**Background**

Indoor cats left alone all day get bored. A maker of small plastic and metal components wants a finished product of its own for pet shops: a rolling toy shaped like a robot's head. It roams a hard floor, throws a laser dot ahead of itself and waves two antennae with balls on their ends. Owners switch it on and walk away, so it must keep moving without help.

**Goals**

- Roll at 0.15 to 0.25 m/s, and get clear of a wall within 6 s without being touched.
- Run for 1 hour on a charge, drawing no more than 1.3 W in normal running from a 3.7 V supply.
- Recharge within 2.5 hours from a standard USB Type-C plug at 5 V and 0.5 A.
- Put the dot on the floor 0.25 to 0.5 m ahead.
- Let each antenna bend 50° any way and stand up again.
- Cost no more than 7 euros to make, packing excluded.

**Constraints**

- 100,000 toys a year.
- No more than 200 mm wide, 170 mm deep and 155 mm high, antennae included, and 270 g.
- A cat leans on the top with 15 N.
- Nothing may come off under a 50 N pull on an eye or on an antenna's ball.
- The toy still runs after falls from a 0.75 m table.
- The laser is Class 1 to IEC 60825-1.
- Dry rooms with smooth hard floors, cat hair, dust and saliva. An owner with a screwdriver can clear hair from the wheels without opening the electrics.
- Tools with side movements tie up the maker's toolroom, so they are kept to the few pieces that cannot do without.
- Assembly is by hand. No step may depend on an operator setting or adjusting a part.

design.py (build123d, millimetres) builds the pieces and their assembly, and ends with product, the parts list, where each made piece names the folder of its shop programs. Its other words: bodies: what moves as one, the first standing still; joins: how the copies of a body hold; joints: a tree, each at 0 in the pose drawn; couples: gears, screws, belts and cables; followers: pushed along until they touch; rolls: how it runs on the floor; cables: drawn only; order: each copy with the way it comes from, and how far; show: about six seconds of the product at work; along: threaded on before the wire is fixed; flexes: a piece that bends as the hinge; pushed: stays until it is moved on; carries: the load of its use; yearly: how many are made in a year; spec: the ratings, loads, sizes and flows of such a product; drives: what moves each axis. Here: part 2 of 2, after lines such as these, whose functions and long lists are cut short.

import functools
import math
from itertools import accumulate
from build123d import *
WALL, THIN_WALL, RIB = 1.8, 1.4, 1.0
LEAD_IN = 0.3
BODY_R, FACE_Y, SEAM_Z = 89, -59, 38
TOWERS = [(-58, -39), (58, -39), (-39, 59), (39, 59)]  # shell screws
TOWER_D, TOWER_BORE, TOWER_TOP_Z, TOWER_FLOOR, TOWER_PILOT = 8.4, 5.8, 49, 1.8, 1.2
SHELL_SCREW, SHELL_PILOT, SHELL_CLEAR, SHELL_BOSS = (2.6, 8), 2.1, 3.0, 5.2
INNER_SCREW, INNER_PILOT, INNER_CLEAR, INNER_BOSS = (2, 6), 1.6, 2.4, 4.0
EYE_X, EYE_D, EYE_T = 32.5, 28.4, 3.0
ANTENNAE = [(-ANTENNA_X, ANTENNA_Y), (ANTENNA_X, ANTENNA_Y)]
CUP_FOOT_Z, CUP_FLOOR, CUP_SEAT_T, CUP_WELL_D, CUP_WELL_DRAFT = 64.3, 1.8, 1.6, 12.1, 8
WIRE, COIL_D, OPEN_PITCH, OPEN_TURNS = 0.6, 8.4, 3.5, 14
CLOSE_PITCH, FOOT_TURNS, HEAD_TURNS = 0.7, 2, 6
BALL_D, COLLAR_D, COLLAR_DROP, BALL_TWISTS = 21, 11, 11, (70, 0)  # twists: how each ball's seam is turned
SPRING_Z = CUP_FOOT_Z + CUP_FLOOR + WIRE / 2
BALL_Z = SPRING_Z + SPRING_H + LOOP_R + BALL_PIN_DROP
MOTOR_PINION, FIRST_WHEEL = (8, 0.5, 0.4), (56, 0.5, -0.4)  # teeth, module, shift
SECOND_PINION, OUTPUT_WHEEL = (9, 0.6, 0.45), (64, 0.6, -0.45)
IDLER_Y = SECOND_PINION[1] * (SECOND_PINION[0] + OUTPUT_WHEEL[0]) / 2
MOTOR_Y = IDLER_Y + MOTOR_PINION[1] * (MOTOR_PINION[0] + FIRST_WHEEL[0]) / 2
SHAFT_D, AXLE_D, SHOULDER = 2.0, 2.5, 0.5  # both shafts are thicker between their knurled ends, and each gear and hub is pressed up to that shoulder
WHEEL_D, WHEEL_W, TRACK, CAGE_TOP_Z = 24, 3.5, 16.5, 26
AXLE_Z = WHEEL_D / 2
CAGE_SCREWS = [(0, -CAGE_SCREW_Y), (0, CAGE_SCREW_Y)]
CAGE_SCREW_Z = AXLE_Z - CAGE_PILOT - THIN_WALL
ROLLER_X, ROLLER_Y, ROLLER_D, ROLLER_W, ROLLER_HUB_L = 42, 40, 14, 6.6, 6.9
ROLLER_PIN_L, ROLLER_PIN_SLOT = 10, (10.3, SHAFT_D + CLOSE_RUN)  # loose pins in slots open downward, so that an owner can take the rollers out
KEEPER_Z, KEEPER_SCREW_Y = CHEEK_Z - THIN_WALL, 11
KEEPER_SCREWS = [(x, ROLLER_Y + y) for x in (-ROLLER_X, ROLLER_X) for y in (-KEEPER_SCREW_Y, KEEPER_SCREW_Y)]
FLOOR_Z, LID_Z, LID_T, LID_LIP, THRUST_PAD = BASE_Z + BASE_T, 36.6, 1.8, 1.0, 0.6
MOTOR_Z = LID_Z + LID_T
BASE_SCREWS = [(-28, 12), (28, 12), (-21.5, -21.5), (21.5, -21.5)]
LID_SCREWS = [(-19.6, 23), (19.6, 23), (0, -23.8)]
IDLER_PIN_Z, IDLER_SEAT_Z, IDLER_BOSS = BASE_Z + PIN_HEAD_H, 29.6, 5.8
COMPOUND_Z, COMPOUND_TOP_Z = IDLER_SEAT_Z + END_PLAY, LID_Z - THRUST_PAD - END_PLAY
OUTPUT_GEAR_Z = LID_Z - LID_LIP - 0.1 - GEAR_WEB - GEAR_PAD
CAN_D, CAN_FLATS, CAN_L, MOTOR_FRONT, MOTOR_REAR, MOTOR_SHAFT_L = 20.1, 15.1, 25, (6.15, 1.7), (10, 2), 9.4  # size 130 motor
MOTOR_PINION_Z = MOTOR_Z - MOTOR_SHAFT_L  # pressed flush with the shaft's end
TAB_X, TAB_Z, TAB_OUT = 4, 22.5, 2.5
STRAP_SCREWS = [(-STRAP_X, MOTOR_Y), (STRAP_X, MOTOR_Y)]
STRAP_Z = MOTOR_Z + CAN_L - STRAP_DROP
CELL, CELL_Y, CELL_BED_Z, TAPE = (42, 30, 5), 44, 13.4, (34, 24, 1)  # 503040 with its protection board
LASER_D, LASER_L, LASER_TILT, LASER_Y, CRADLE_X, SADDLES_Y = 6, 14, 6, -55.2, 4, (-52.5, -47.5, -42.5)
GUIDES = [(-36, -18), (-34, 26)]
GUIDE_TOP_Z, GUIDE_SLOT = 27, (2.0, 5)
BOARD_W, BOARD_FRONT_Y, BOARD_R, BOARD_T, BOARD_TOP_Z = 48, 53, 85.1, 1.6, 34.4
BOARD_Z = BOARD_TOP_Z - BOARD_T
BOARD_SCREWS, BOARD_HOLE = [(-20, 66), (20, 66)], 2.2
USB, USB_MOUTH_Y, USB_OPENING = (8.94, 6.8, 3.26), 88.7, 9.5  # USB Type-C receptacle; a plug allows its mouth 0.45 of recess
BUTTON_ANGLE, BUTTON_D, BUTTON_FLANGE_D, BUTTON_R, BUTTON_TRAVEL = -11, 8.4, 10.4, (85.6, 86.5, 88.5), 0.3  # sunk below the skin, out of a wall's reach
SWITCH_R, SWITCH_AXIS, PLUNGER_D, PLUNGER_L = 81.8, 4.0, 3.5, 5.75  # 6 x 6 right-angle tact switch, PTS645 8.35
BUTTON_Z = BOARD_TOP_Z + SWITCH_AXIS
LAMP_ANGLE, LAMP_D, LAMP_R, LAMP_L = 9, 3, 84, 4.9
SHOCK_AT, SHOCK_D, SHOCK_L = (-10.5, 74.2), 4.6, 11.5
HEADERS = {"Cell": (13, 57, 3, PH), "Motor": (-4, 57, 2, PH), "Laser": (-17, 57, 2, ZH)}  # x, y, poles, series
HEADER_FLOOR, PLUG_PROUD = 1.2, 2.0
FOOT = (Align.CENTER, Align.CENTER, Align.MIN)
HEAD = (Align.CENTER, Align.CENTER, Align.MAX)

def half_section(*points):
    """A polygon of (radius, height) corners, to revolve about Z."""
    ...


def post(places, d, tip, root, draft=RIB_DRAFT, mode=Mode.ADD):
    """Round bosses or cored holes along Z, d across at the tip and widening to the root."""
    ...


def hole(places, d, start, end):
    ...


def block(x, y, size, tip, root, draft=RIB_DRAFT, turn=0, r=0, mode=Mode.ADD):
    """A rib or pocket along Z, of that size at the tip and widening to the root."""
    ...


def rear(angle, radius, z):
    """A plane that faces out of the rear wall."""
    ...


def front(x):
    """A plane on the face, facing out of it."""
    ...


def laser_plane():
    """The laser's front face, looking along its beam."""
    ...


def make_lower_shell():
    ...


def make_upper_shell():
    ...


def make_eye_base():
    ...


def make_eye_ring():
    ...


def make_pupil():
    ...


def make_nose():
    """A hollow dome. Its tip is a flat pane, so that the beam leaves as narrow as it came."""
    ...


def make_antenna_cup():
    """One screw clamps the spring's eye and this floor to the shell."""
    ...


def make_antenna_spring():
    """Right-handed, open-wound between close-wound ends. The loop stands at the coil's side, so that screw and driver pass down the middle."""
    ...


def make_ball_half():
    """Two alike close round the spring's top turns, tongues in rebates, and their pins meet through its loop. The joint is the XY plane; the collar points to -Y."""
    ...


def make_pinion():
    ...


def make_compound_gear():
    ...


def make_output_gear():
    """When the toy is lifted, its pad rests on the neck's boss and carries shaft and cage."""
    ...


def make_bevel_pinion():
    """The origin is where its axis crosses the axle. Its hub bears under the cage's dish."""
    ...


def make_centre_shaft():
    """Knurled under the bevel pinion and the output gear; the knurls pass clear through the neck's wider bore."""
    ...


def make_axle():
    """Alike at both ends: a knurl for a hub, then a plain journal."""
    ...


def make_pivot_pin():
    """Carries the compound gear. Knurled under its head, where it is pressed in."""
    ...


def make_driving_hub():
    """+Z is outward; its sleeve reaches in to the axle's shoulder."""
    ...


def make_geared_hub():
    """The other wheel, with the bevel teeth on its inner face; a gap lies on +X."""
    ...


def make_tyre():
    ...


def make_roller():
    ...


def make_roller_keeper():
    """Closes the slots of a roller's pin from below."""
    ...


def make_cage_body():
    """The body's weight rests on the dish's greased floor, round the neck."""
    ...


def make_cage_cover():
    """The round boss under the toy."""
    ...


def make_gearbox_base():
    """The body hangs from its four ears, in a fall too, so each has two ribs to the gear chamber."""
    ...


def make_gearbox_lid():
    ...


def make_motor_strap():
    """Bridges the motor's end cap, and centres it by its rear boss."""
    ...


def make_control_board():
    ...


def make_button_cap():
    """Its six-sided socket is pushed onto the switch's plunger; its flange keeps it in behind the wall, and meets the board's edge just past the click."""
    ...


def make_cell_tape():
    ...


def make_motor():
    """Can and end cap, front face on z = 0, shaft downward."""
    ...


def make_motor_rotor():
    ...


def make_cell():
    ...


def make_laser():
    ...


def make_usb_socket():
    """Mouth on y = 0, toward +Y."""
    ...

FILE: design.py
def make_tact_switch():
    """Front face on z = 0, the board at -Y."""
    with BuildPart() as switch:
        with Locations((0, -0.4, 0)):
            Box(7.2, 2 * SWITCH_AXIS - 0.8, 3.5, align=HEAD)
        with Locations(*[(x, -SWITCH_AXIS + 2, -3.5) for x in (-3.45, 3.45)]):
            Box(0.3, 4, 3.3, align=HEAD)
        hole([(0, 0)], PLUNGER_D + 0.1, 0, -0.5)
        hole([(0, 0)], 5, -0.5, -1.5 - BUTTON_TRAVEL)
    return switch.part


def make_switch_plunger():
    with BuildPart() as plunger:
        post([(0, 0)], PLUNGER_D, PLUNGER_L, -0.5, 0)
        post([(0, 0)], 4.8, -0.5, -1.5, 0)
    return plunger.part


def make_lamp():
    """A 3 mm LED in its right-angle holder; the holder's face on z = 0, the board at -Y."""
    with BuildPart() as lamp:
        post([(0, 0)], LAMP_D, LAMP_L, 0, 0)
        fillet(lamp.edges().sort_by(Axis.Z)[-1], 1.4)
        with Locations((0, BOARD_TOP_Z - SEAM_Z, 0)):
            Box(4.6, 6, 4.6, align=(Align.CENTER, Align.MIN, Align.MAX))
    return lamp.part


def make_shock_switch():
    with BuildPart() as switch:
        with Locations(Location((0, 0, SHOCK_D / 2), (0, -90, 0))):
            Cylinder(SHOCK_D / 2, SHOCK_L, align=FOOT)
        with Locations((0, -1, 0), (0, 1, 0)):
            Box(1.8, 0.5, SHOCK_D / 2, align=(Align.MIN, Align.CENTER, Align.MIN))
    return switch.part


def plug_body(poles, series, play, mode):
    """The part of a plug that enters its header, with its key."""
    pitch, depth, height, margin = series
    with Locations((0, 0, HEADER_FLOOR)):
        Box((poles - 1) * pitch + 2 * margin - 1.2 + play, depth - 1.2 + play, height - HEADER_FLOOR, align=FOOT, mode=mode)
        Box(1.2 + play, depth / 2, height - HEADER_FLOOR, align=(Align.CENTER, Align.MAX, Align.MIN), mode=mode)


def make_header(poles, series):
    pitch, depth, height, margin = series
    with BuildPart() as header:
        Box((poles - 1) * pitch + 2 * margin, depth, height, align=FOOT)
        plug_body(poles, series, -0.03, Mode.SUBTRACT)
    return header.part


def make_plug(poles, series):
    pitch, depth, height, margin = series
    with BuildPart() as plug:
        plug_body(poles, series, 0, Mode.ADD)
        with Locations((0, 0, height)):
            Box((poles - 1) * pitch + 2 * margin, depth - 0.6, PLUG_PROUD, align=FOOT)
    return plug.part


def make_roller_pin():
    with BuildPart() as pin:
        Cylinder(SHAFT_D / 2, ROLLER_PIN_L)
        chamfer(pin.edges().filter_by(GeomType.CIRCLE), LEAD_IN)
    return pin.part


def make_screw(d, length):
    head_r, head_h = 0.95 * d, 0.83 * d
    with BuildPart() as screw:
        revolve(half_section((0, -length), (0.1 * d, -length), (d / 2, 0.8 * d - length), (d / 2, 0), (head_r, 0), (head_r, 0.48 * d), (0.64 * d, head_h), (0, head_h)), Axis.Z)
        for turn in (0, 90):
            block(0, 0, (0.5 * d, 0.16 * d), 0.3 * d, head_h, 8, turn, mode=Mode.SUBTRACT)
    return screw.part


# ---------------------------------------------------------------- leads

def pole(name, k):
    """Where wire k leaves that plug."""
    x, y, poles, (pitch, depth, height, margin) = HEADERS[name]
    return (x + (k - (poles - 1) / 2) * pitch, y, BOARD_TOP_Z + height + PLUG_PROUD)


def wire(d, colour, *way):
    return {"d": d, "finish": colour + " plastic", "through": [["body", list(point), list(heading)] for point, heading in way]}


def motor_wire(k, colour):
    x, y, z = pole("Motor", k)
    tab = ((2 * k - 1) * TAB_X, MOTOR_Y + CAN_FLATS / 2 + TAB_OUT, MOTOR_Z + TAB_Z)
    return wire(1.1, colour, (tab, (0, 1, 0)), (((x + tab[0]) / 2, y - 3, tab[2] - 3), (0, 1, -1)), ((x, y, z), (0, 0, -1)))


def cell_wire(k, colour):
    x, y, z = pole("Cell", k)
    start = (CELL[0] / 2, CELL_Y - 2 + 2 * k, CELL_BED_Z + TAPE[2] + CELL[2] - 0.7)
    return wire(1.1, colour, (start, (1, 0, 0)), ((start[0] + 8, start[1], 27), (0, 0, 1)), ((x + 9, y - 11, z + 4), (-0.5, 0.3, 1)), ((x + 2, y - 4.5, z + 10), (-0.4, 1, 0)), ((x, y, z), (0, 0, -1)))


def laser_wire(k, colour):
    x, y, z = pole("Laser", k)
    plane, level = laser_plane(), GUIDE_TOP_Z - GUIDE_SLOT[1] + 1 + 1.2 * k
    start = plane.from_local_coords((3 * k - 1.5, 0, -LASER_L - 4))
    return wire(0.9, colour, (tuple(start), tuple(-plane.z_dir)), ((-14, -30 + 1.2 * k, 36), (-1, 0, -0.4)), ((*GUIDES[0], level), (0, 1, 0)), ((*GUIDES[1], level), (0, 1, 0)),
                ((x - 9, y - 15, z), (0.5, 0.4, 1)), ((x - 2, y - 5, z + 9), (0.4, 1, 0)), ((x, y, z), (0, 0, -1)))


if __name__ == "__main__":
    eye_base, eye_ring, pupil = make_eye_base(), make_eye_ring(), make_pupil()
    cup, spring, ball_half = make_antenna_cup(), make_antenna_spring(), make_ball_half()
    tyre, roller, roller_pin, roller_keeper = make_tyre(), make_roller(), make_roller_pin(), make_roller_keeper()
    shell_screw, inner_screw = make_screw(*SHELL_SCREW), make_screw(*INNER_SCREW)
    headers = {name: Pos(x, y, BOARD_TOP_Z) * make_header(*kind) for name, (x, y, *kind) in HEADERS.items()}
    plugs = {name: Pos(x, y, BOARD_TOP_Z) * make_plug(*kind) for name, (x, y, *kind) in HEADERS.items()}
    eyes = [front(x).location for x in (-EYE_X, EYE_X)]
    along_x, upward = Rot(0, 90, 0), Rot(180, 0, 0)
    on_axle = lambda x: Pos(x, 0, AXLE_Z) * along_x
    switch_place = rear(BUTTON_ANGLE, SWITCH_R, BUTTON_Z).location
    assembly = Compound(children=[
        make_lower_shell(),  # Lower shell-1
        make_upper_shell(),  # Upper shell-1
        *[Pos(x, y, TOWER_TOP_Z - TOWER_FLOOR) * upward * shell_screw for x, y in TOWERS],  # Shell screw
        *[Pos(x, y, FLOOR_Z) * shell_screw for x, y in BASE_SCREWS],  # Shell screw
        *[Pos(x, y, SPRING_Z + WIRE / 2) * shell_screw for x, y in ANTENNAE],  # Shell screw
        *[place * eye_base for place in eyes],  # Eye base
        *[place * Pos(0, 0, EYE_T) * eye_ring for place in eyes],  # Eye ring
        *[place * Pos(0, 0, EYE_T) * pupil for place in eyes],  # Pupil
        front(0).location * make_nose(),  # Nose-1
        *[Pos(x, y, CUP_FOOT_Z) * cup for x, y in ANTENNAE],  # Antenna cup
        *[Pos(x, y, SPRING_Z) * Rot(0, 0, twist + 90) * spring for (x, y), twist in zip(ANTENNAE, BALL_TWISTS)],  # Antenna spring
        *[Pos(x, y, BALL_Z) * Rot(0, 0, twist + turn) * Rot(90, 0, 0) * ball_half for (x, y), twist in zip(ANTENNAE, BALL_TWISTS) for turn in (0, 180)],  # Ball half
        make_cage_body(),  # Cage body-1
        make_cage_cover(),  # Cage cover-1
        on_axle(0) * make_axle(),  # Axle-1
        on_axle(TRACK / 2) * make_driving_hub(),  # Driving hub-1
        Pos(-TRACK / 2, 0, AXLE_Z) * Rot(0, -90, 0) * make_geared_hub(),  # Geared hub-1
        *[on_axle(x) * tyre for x in (TRACK / 2, -TRACK / 2)],  # Tyre
        make_centre_shaft(),  # Centre shaft-1
        Pos(0, 0, AXLE_Z) * make_bevel_pinion(),  # Bevel pinion-1
        Pos(0, MOTOR_Y, MOTOR_PINION_Z) * make_pinion(),  # Pinion-1
        Pos(0, 0, OUTPUT_GEAR_Z) * make_output_gear(),  # Output gear-1
        Pos(0, IDLER_Y, COMPOUND_Z) * Rot(0, 0, 90) * make_compound_gear(),  # Compound gear-1
        make_gearbox_base(),  # Gearbox base-1
        make_gearbox_lid(),  # Gearbox lid-1
        Pos(0, MOTOR_Y, MOTOR_Z) * make_motor(),  # Motor-1
        Pos(0, MOTOR_Y, MOTOR_Z) * make_motor_rotor(),  # Motor rotor-1
        Pos(0, MOTOR_Y, STRAP_Z) * make_motor_strap(),  # Motor strap-1
        *[Pos(x, ROLLER_Y, ROLLER_D / 2) * along_x * roller for x in (-ROLLER_X, ROLLER_X)],  # Roller
        *[Pos(x, ROLLER_Y, ROLLER_D / 2) * along_x * roller_pin for x in (-ROLLER_X, ROLLER_X)],  # Roller pin
        *[Pos(x, ROLLER_Y, KEEPER_Z) * roller_keeper for x in (-ROLLER_X, ROLLER_X)],  # Roller keeper
        Pos(0, IDLER_Y, IDLER_PIN_Z) * make_pivot_pin(),  # Pivot pin-1
        Pos(0, CELL_Y, CELL_BED_Z) * make_cell_tape(),  # Cell tape-1
        Pos(0, CELL_Y, CELL_BED_Z + TAPE[2]) * make_cell(),  # Cell-1
        laser_plane().location * make_laser(),  # Laser module-1
        Pos(0, 0, BOARD_Z) * make_control_board(),  # Control board-1
        Pos(0, USB_MOUTH_Y, BOARD_TOP_Z) * make_usb_socket(),  # USB socket-1
        switch_place * make_tact_switch(),  # Tact switch-1
        switch_place * make_switch_plunger(),  # Switch plunger-1
        rear(BUTTON_ANGLE, BUTTON_R[0], BUTTON_Z).location * make_button_cap(),  # Button cap-1
        rear(LAMP_ANGLE, LAMP_R, SEAM_Z).location * make_lamp(),  # Lamp-1
        Pos(*SHOCK_AT, BOARD_TOP_Z) * make_shock_switch(),  # Shock switch-1
        headers["Cell"],  # Cell header-1
        headers["Motor"],  # Motor header-1
        headers["Laser"],  # Laser header-1
        plugs["Cell"],  # Cell plug-1
        plugs["Motor"],  # Motor plug-1
        plugs["Laser"],  # Laser plug-1
        *[Pos(x, y, CAGE_SCREW_Z) * upward * inner_screw for x, y in CAGE_SCREWS],  # Inner screw
        *[Pos(x, y, MOTOR_Z) * inner_screw for x, y in LID_SCREWS],  # Inner screw
        *[Pos(x, y, STRAP_Z + THIN_WALL) * inner_screw for x, y in STRAP_SCREWS],  # Inner screw
        *[Pos(x, y, BOARD_TOP_Z) * inner_screw for x, y in BOARD_SCREWS],  # Inner screw
        *[Pos(x, y, KEEPER_Z) * upward * inner_screw for x, y in KEEPER_SCREWS],  # Inner screw
    ])

YELLOW, PALE, NATURAL, BLACK = "#f0ab30 plastic", "#f3dcd2 plastic", "white plastic", "black plastic"
X, Y, Z, DOWN = [1, 0, 0], [0, 1, 0], [0, 0, 1], [0, 0, -1]
BUTTON_WAY = list(rear(BUTTON_ANGLE, 0, 0).z_dir)
MOTOR = "size 130 brushed DC motor 3.7 V 1.2 W, 7000 rpm at 0.8 mN m, with knurled shaft and 100 nF suppression capacitor"
SWITCH = "6 x 6 right-angle tact switch 12 V 50 mA, 1.6 N"
ON_BOARD = ["USB socket-1", "Tact switch-1", "Lamp-1", "Shock switch-1", "Cell header-1", "Motor header-1", "Laser header-1"]


def made(name, material, finish, **more):
    return {name: {"folder": name.lower().replace(" ", "_"), "material": material, "finish": finish, **more}}


def bought(name, what, material, finish, grams):
    return {name: {"bought": what, "material": material, "finish": finish, "grams": grams}}


def put(name, way=None, travel=None, **more):
    return {"put": [name] if isinstance(name, str) else name, **({"from": way, "travel": travel} if way else {}), **more}


def screws(*numbers, kind="Inner"):
    return [f"{kind} screw-{n}" for n in numbers]


def hinge(name, on, moves, at, axis):
    return {"name": name, "type": "hinge", "on": on, "moves": moves, "at": at, "axis": axis}


def ball_steps(n, twist):
    way = list(Vector(0, -1).rotate(Axis.Z, twist))
    return [put(f"Ball half-{2 * n - 1}", way, 15), put(f"Ball half-{2 * n}", [-v for v in way], 15)]


product = {
    "name": "Rolling cat toy robot with spring antennae and laser",
    "yearly": 100000,
    "pieces": {
        **made("Lower shell", "ABS", YELLOW), **made("Upper shell", "ABS", YELLOW),
        **made("Eye base", "ABS", YELLOW), **made("Eye ring", "ABS", PALE), **made("Pupil", "ABS", PALE),
        **made("Nose", "PC", "#e0141e plastic"),  # clear red, so that the beam passes; the finish names its colour only
        **made("Antenna cup", "ABS", YELLOW), **made("Ball half", "ABS", YELLOW),
        **made("Antenna spring", "stainless spring steel 301", "stainless steel", flexible=True),
        **made("Cage body", "acetal (POM)", NATURAL), **made("Cage cover", "ABS", YELLOW),
        **made("Axle", "cold-heading steel C10C", "nickel"), **made("Centre shaft", "cold-heading steel C10C", "nickel"),
        **made("Pinion", "acetal (POM)", NATURAL), **made("Compound gear", "acetal (POM)", NATURAL),
        **made("Output gear", "acetal (POM)", NATURAL), **made("Bevel pinion", "acetal (POM)", NATURAL),
        **made("Driving hub", "PP", NATURAL), **made("Geared hub", "acetal (POM)", NATURAL), **made("Tyre", "TPE", "dark grey rubber"),
        **made("Roller", "acetal (POM)", NATURAL), **made("Roller keeper", "ABS", YELLOW), **made("Pivot pin", "cold-heading steel C10C", "nickel"),
        **bought("Roller pin", "parallel pin ISO 2338, 2 x 10, stainless", "stainless steel", "stainless steel", 0.25),
        **made("Gearbox base", "ABS", YELLOW), **made("Gearbox lid", "acetal (POM)", NATURAL), **made("Motor strap", "ABS", YELLOW),
        **made("Button cap", "ABS", PALE), **made("Cell tape", "foam", BLACK), **made("Control board", "FR4", "green plastic"),
        "Shell screw": {"bought": "TAPPING 2.6x8"}, "Inner screw": {"bought": "TAPPING 2x6"},
        **bought("Motor", MOTOR, "steel", "zinc steel", 12), **bought("Motor rotor", MOTOR, "steel", "steel", 5),
        **bought("Cell", "lithium polymer cell 503040, 3.7 V 0.6 Ah, with protection circuit and 10k thermistor", "aluminium", "aluminium", 12),
        **bought("Laser module", "laser diode module 6 mm, 650 nm, Class 1, 0.39 mW at most, power-controlled, 2.6 to 5 V 20 mA", "brass", "brass", 1.6),
        **bought("USB socket", "USB-C receptacle, 6 pins, 5 V 3 A", "stainless steel", "stainless steel", 0.7),
        **bought("Tact switch", SWITCH, "PA6", BLACK, 0.4), **bought("Switch plunger", SWITCH, "PA6", BLACK, 0.1),
        **bought("Lamp", "3 mm red LED 2 V 5 mA in right-angle holder", "PC", "red plastic", 0.3),
        **bought("Shock switch", "spring vibration switch SW-18010P, 12 V 20 mA", "brass", BLACK, 0.4),
        **bought("Cell header", "JST PH 3-pin header, 2 A", "PA6", NATURAL, 0.2), **bought("Cell plug", "JST PH 3-pin plug, 2 A", "PA6", NATURAL, 0.2),
        **bought("Motor header", "JST PH 2-pin header, 2 A", "PA6", NATURAL, 0.15), **bought("Motor plug", "JST PH 2-pin plug, 2 A", "PA6", NATURAL, 0.15),
        **bought("Laser header", "JST ZH 2-pin header, 1 A", "PA6", NATURAL, 0.1), **bought("Laser plug", "JST ZH 2-pin plug, 1 A", "PA6", NATURAL, 0.1),
    },
    "bodies": {
        "body": ["Lower shell-1"],
        "cage": ["Cage body-1", "Cage cover-1", *screws(1, 2)],
        "axle": ["Axle-1", "Driving hub-1", "Geared hub-1", "Tyre-1", "Tyre-2"],
        "centre shaft": ["Centre shaft-1", "Bevel pinion-1", "Output gear-1"],
        "idler": ["Compound gear-1"],
        "rotor": ["Motor rotor-1", "Pinion-1"],
        "left roller": ["Roller-1"], "right roller": ["Roller-2"],
        "left antenna": ["Antenna spring-1", "Ball half-1", "Ball half-2"],
        "right antenna": ["Antenna spring-2", "Ball half-3", "Ball half-4"],
        "button": ["Button cap-1", "Switch plunger-1"],
    },
    "joins": [
        *[[f"{part}-{n}", f"Eye base-{n}", "glue"] for part in ("Eye ring", "Pupil") for n in (1, 2)],
        *[[f"Antenna spring-{n}", other, "glue"] for n in (1, 2) for other in (f"Ball half-{2 * n - 1}", f"Ball half-{2 * n}")],  # a drop of epoxy against rattle; the pins take the pull
        ["Ball half-1", "Ball half-2", "glue"], ["Ball half-3", "Ball half-4", "glue"],  # solvent cement
        ["Geared hub-1", "Axle-1", "press"], ["Driving hub-1", "Axle-1", "press"],
        ["Tyre-1", "Driving hub-1", "press"], ["Tyre-2", "Geared hub-1", "press"],  # stretched over a bead
        ["Bevel pinion-1", "Centre shaft-1", "press"], ["Output gear-1", "Centre shaft-1", "press"], ["Pinion-1", "Motor rotor-1", "press"],
        ["Pivot pin-1", "Gearbox base-1", "press"],
        ["Cell tape-1", "Lower shell-1", "glue"], ["Cell-1", "Cell tape-1", "glue"], ["Laser module-1", "Lower shell-1", "glue"],
        ["Button cap-1", "Switch plunger-1", "press"],
        *[[part, "Control board-1", "solder"] for part in ON_BOARD],
        *[[f"{name} plug-1", f"{name} header-1", "press"] for name in HEADERS],  # held by their locking nubs
    ],
    "joints": [
        hinge("swivel", "body", "cage", [0, 0, FLOOR_Z], Z),
        hinge("wheel axle", "cage", "axle", [0, 0, AXLE_Z], X),
        hinge("centre shaft", "body", "centre shaft", [0, 0, FLOOR_Z], Z),
        hinge("idler", "body", "idler", [0, IDLER_Y, COMPOUND_Z], Z),
        hinge("motor", "body", "rotor", [0, MOTOR_Y, MOTOR_Z], Z),
        hinge("left roller", "body", "left roller", [-ROLLER_X, ROLLER_Y, ROLLER_D / 2], X),
        hinge("right roller", "body", "right roller", [ROLLER_X, ROLLER_Y, ROLLER_D / 2], X),
        *[{**hinge(f"{side} antenna", "body", f"{side} antenna", [x, y, SPRING_Z + FOOT_TURNS * CLOSE_PITCH], Y), "range": [-60, 60], "flexes": f"Antenna spring-{n}"}
          for n, side, (x, y) in zip((1, 2), ("left", "right"), ANTENNAE)],
        {"name": "button", "type": "slide", "on": "body", "moves": "button", "at": list(rear(BUTTON_ANGLE, SWITCH_R, BUTTON_Z).origin), "axis": [-v for v in BUTTON_WAY], "range": [0, BUTTON_TRAVEL]},
    ],
    "couples": [
        {"follows": "idler", "drive": "centre shaft", "ratio": -OUTPUT_WHEEL[0] / SECOND_PINION[0], "between": ["Compound gear-1", "Output gear-1"]},
        {"follows": "motor", "drive": "idler", "ratio": -FIRST_WHEEL[0] / MOTOR_PINION[0], "between": ["Pinion-1", "Compound gear-1"]},
    ],
    # Steering: both wheels are fast on the axle, so their grip holds the cage's heading on the floor, and the body trails in line behind it on its rollers.
    # The swivel runs free and greased. The bevel pinion turns the cage with an arm of 12 x 14 / 12 = 14 mm, well over half the track (8.25):
    # at a wall one tyre slips, and the cage swings, always the same way and whichever tyre has the load.
    # Until then it pulls 0.74 x one tyre's grip, 0.35 to 0.6 N at a friction of 0.6 to 1.
    "followers": [{"joint": "wheel axle", "between": ["Geared hub-1", "Bevel pinion-1"], "pushed": True}],
    # 140 rpm and 28 mN m here give 164 rpm, 0.21 m/s and 21 mN m at the wheels.
    "drives": [{"joint": "centre shaft", "by": ["Motor-1", "Motor rotor-1"], "rated": 0.028, "peak": 0.093, "speed": 840}],
    "rolls": {"along": [0, -1, 0], "wheels": [["wheel axle", "Tyre-1"], ["wheel axle", "Tyre-2"], ["left roller", "Roller-1"], ["right roller", "Roller-2"]], "driven_by": "wheel axle"},
    # Supply: USB-C 5 V 0.5 A -> TP4056 charger, 400 mA -> cell, 3.7 V (2 A at most, by its protection circuit) -> board.
    # Motor: 0.3 A at rated load, 0.8 to 1.1 A stalled on this supply; low-side MOSFET Q1 with flyback diode, by the 26 AWG motor lead and a 2 A plug.
    # The controller reads the motor's back EMF through R14 between pulses, and so knows its speed, and when hair jams the drive.
    # It is to set the pulses' width so that the lightly loaded motor keeps to 7000 rpm at any charge of the cell.
    # Behind it a resettable fuse, 0.35 A hold and 0.75 A trip, feeds motor and laser.
    # Laser: 20 mA; MOSFET Q2 and a series resistor, by the 28 AWG laser lead.
    # Button, shock switch and lamp are on the board, at the controller's pins. Its program, loaded at the UPDI pad, is to cut both loads on a long press, timer, jam, low cell or charger.
    "cables": [motor_wire(0, "red"), motor_wire(1, "black"), cell_wire(0, "red"), cell_wire(1, "black"), cell_wire(2, "white"), laser_wire(0, "red"), laser_wire(1, "black")],
    "order": [
        {"group": "driving wheel", "steps": [put("Driving hub-1"), put("Tyre-1", X, 10)]},
        {"group": "geared wheel", "steps": [put("Geared hub-1"), put("Tyre-2", [-1, 0, 0], 10)]},
        {"group": "axle", "steps": [put("Axle-1"), put("@geared wheel", [-1, 0, 0], 14), put("@driving wheel", X, 14)]},
        {"group": "centre shaft", "steps": [put("Centre shaft-1"), put("Bevel pinion-1", DOWN, 8)]},
        {"group": "motor", "steps": [put(["Motor-1", "Motor rotor-1"]), put("Pinion-1", DOWN, 8)]},
        {"group": "gearbox base", "steps": [put("Gearbox base-1"), put("Pivot pin-1", DOWN, 18)]},
        *[{"group": f"roller {n}", "steps": [put(f"Roller-{n}"), put(f"Roller pin-{n}", X, 12)]} for n in (1, 2)],
        {"group": "drive", "steps": [
            put("Cage body-1"), put("@centre shaft", DOWN, 34), put("@gearbox base", Z, 24),
            put("Compound gear-1", Z, 14), put("Output gear-1", Z, 14),
            put("@axle", DOWN, 16), put("Cage cover-1", DOWN, 14), put(screws(1, 2), DOWN, 18),
            put("Gearbox lid-1", Z, 10), put(screws(3, 4, 5), Z, 12),
            put("@motor", Z, 32), put("Motor strap-1", Z, 12), put(screws(6, 7), Z, 12)]},
        {"group": "board", "steps": [put("Control board-1"), put(["Tact switch-1", "Switch plunger-1"], Z, 10), put([p for p in ON_BOARD if p != "Tact switch-1"], Z, 10), put("Button cap-1", BUTTON_WAY, 8)]},
        *[{"group": f"eye {n}", "steps": [put(f"Eye base-{n}"), put([f"Eye ring-{n}", f"Pupil-{n}"], [0, -1, 0], 8)]} for n in (1, 2)],
        {"group": "top", "steps": [
            put("Upper shell-1"), put(["Antenna cup-1", "Antenna cup-2"], Z, 10), put(["Antenna spring-1", "Antenna spring-2"], Z, 12), put(screws(9, 10, kind="Shell"), Z, 70),
            *[step for n, twist in enumerate(BALL_TWISTS) for step in ball_steps(n + 1, twist)]]},
        put("Lower shell-1"), put("@roller 1", DOWN, 18), put("@roller 2", DOWN, 18),
        put(["Roller keeper-1", "Roller keeper-2"], DOWN, 14), put(screws(10, 11, 12, 13), DOWN, 18),
        put("Cell tape-1", Z, 40), put("Cell-1", Z, 40), put("@drive", Z, 50), put(screws(5, 6, 7, 8, kind="Shell"), Z, 40),
        put("Nose-1", Z, 15), put("Laser module-1", Z, 15), put("@board", Z, 20), put(screws(8, 9), Z, 20),
        put("Laser plug-1", Z, 15), put("Motor plug-1", Z, 15), put("Cell plug-1", Z, 15),
        put("@eye 1", Z, 25), put("@eye 2", Z, 25), put("@top", Z, 35), put(screws(1, 2, 3, 4, kind="Shell"), DOWN, 50),
    ],
    "show": [
        {"move": {"button": BUTTON_TRAVEL}, "seconds": 0.3}, {"move": {"button": 0}, "light": True, "seconds": 0.3},
        {"move": {"centre shaft": 840, "left antenna": 8, "right antenna": -3}, "seconds": 1, "steady": True},
        {"move": {"centre shaft": 1680, "left antenna": -10, "right antenna": 6}, "seconds": 1, "steady": True},
        {"move": {"centre shaft": 1880, "swivel": 180, "left antenna": 18, "right antenna": 16}, "seconds": 0.7},
        {"move": {"centre shaft": 2080, "swivel": 360, "left antenna": -16, "right antenna": -18}, "seconds": 0.7},
        {"move": {"centre shaft": 2920, "left antenna": 9, "right antenna": 10}, "seconds": 1, "steady": True},
        {"move": {"centre shaft": 3760, "left antenna": 0, "right antenna": 0}, "seconds": 1, "steady": True},
    ],
    "carries": [{"on": ["Upper shell-1"], "newtons": 15}],  # a cat leaning on it
    "spec": {"size": [178, 153, 138], "grams": 239, "volts": 3.7, "watts": 1.3, "run_hours": 1,
             "loads": [{"on": "Eye base-1", "newtons": 50, "way": [0, -1, 0]}, {"on": "Ball half-1", "newtons": 50, "way": Z}]},
}
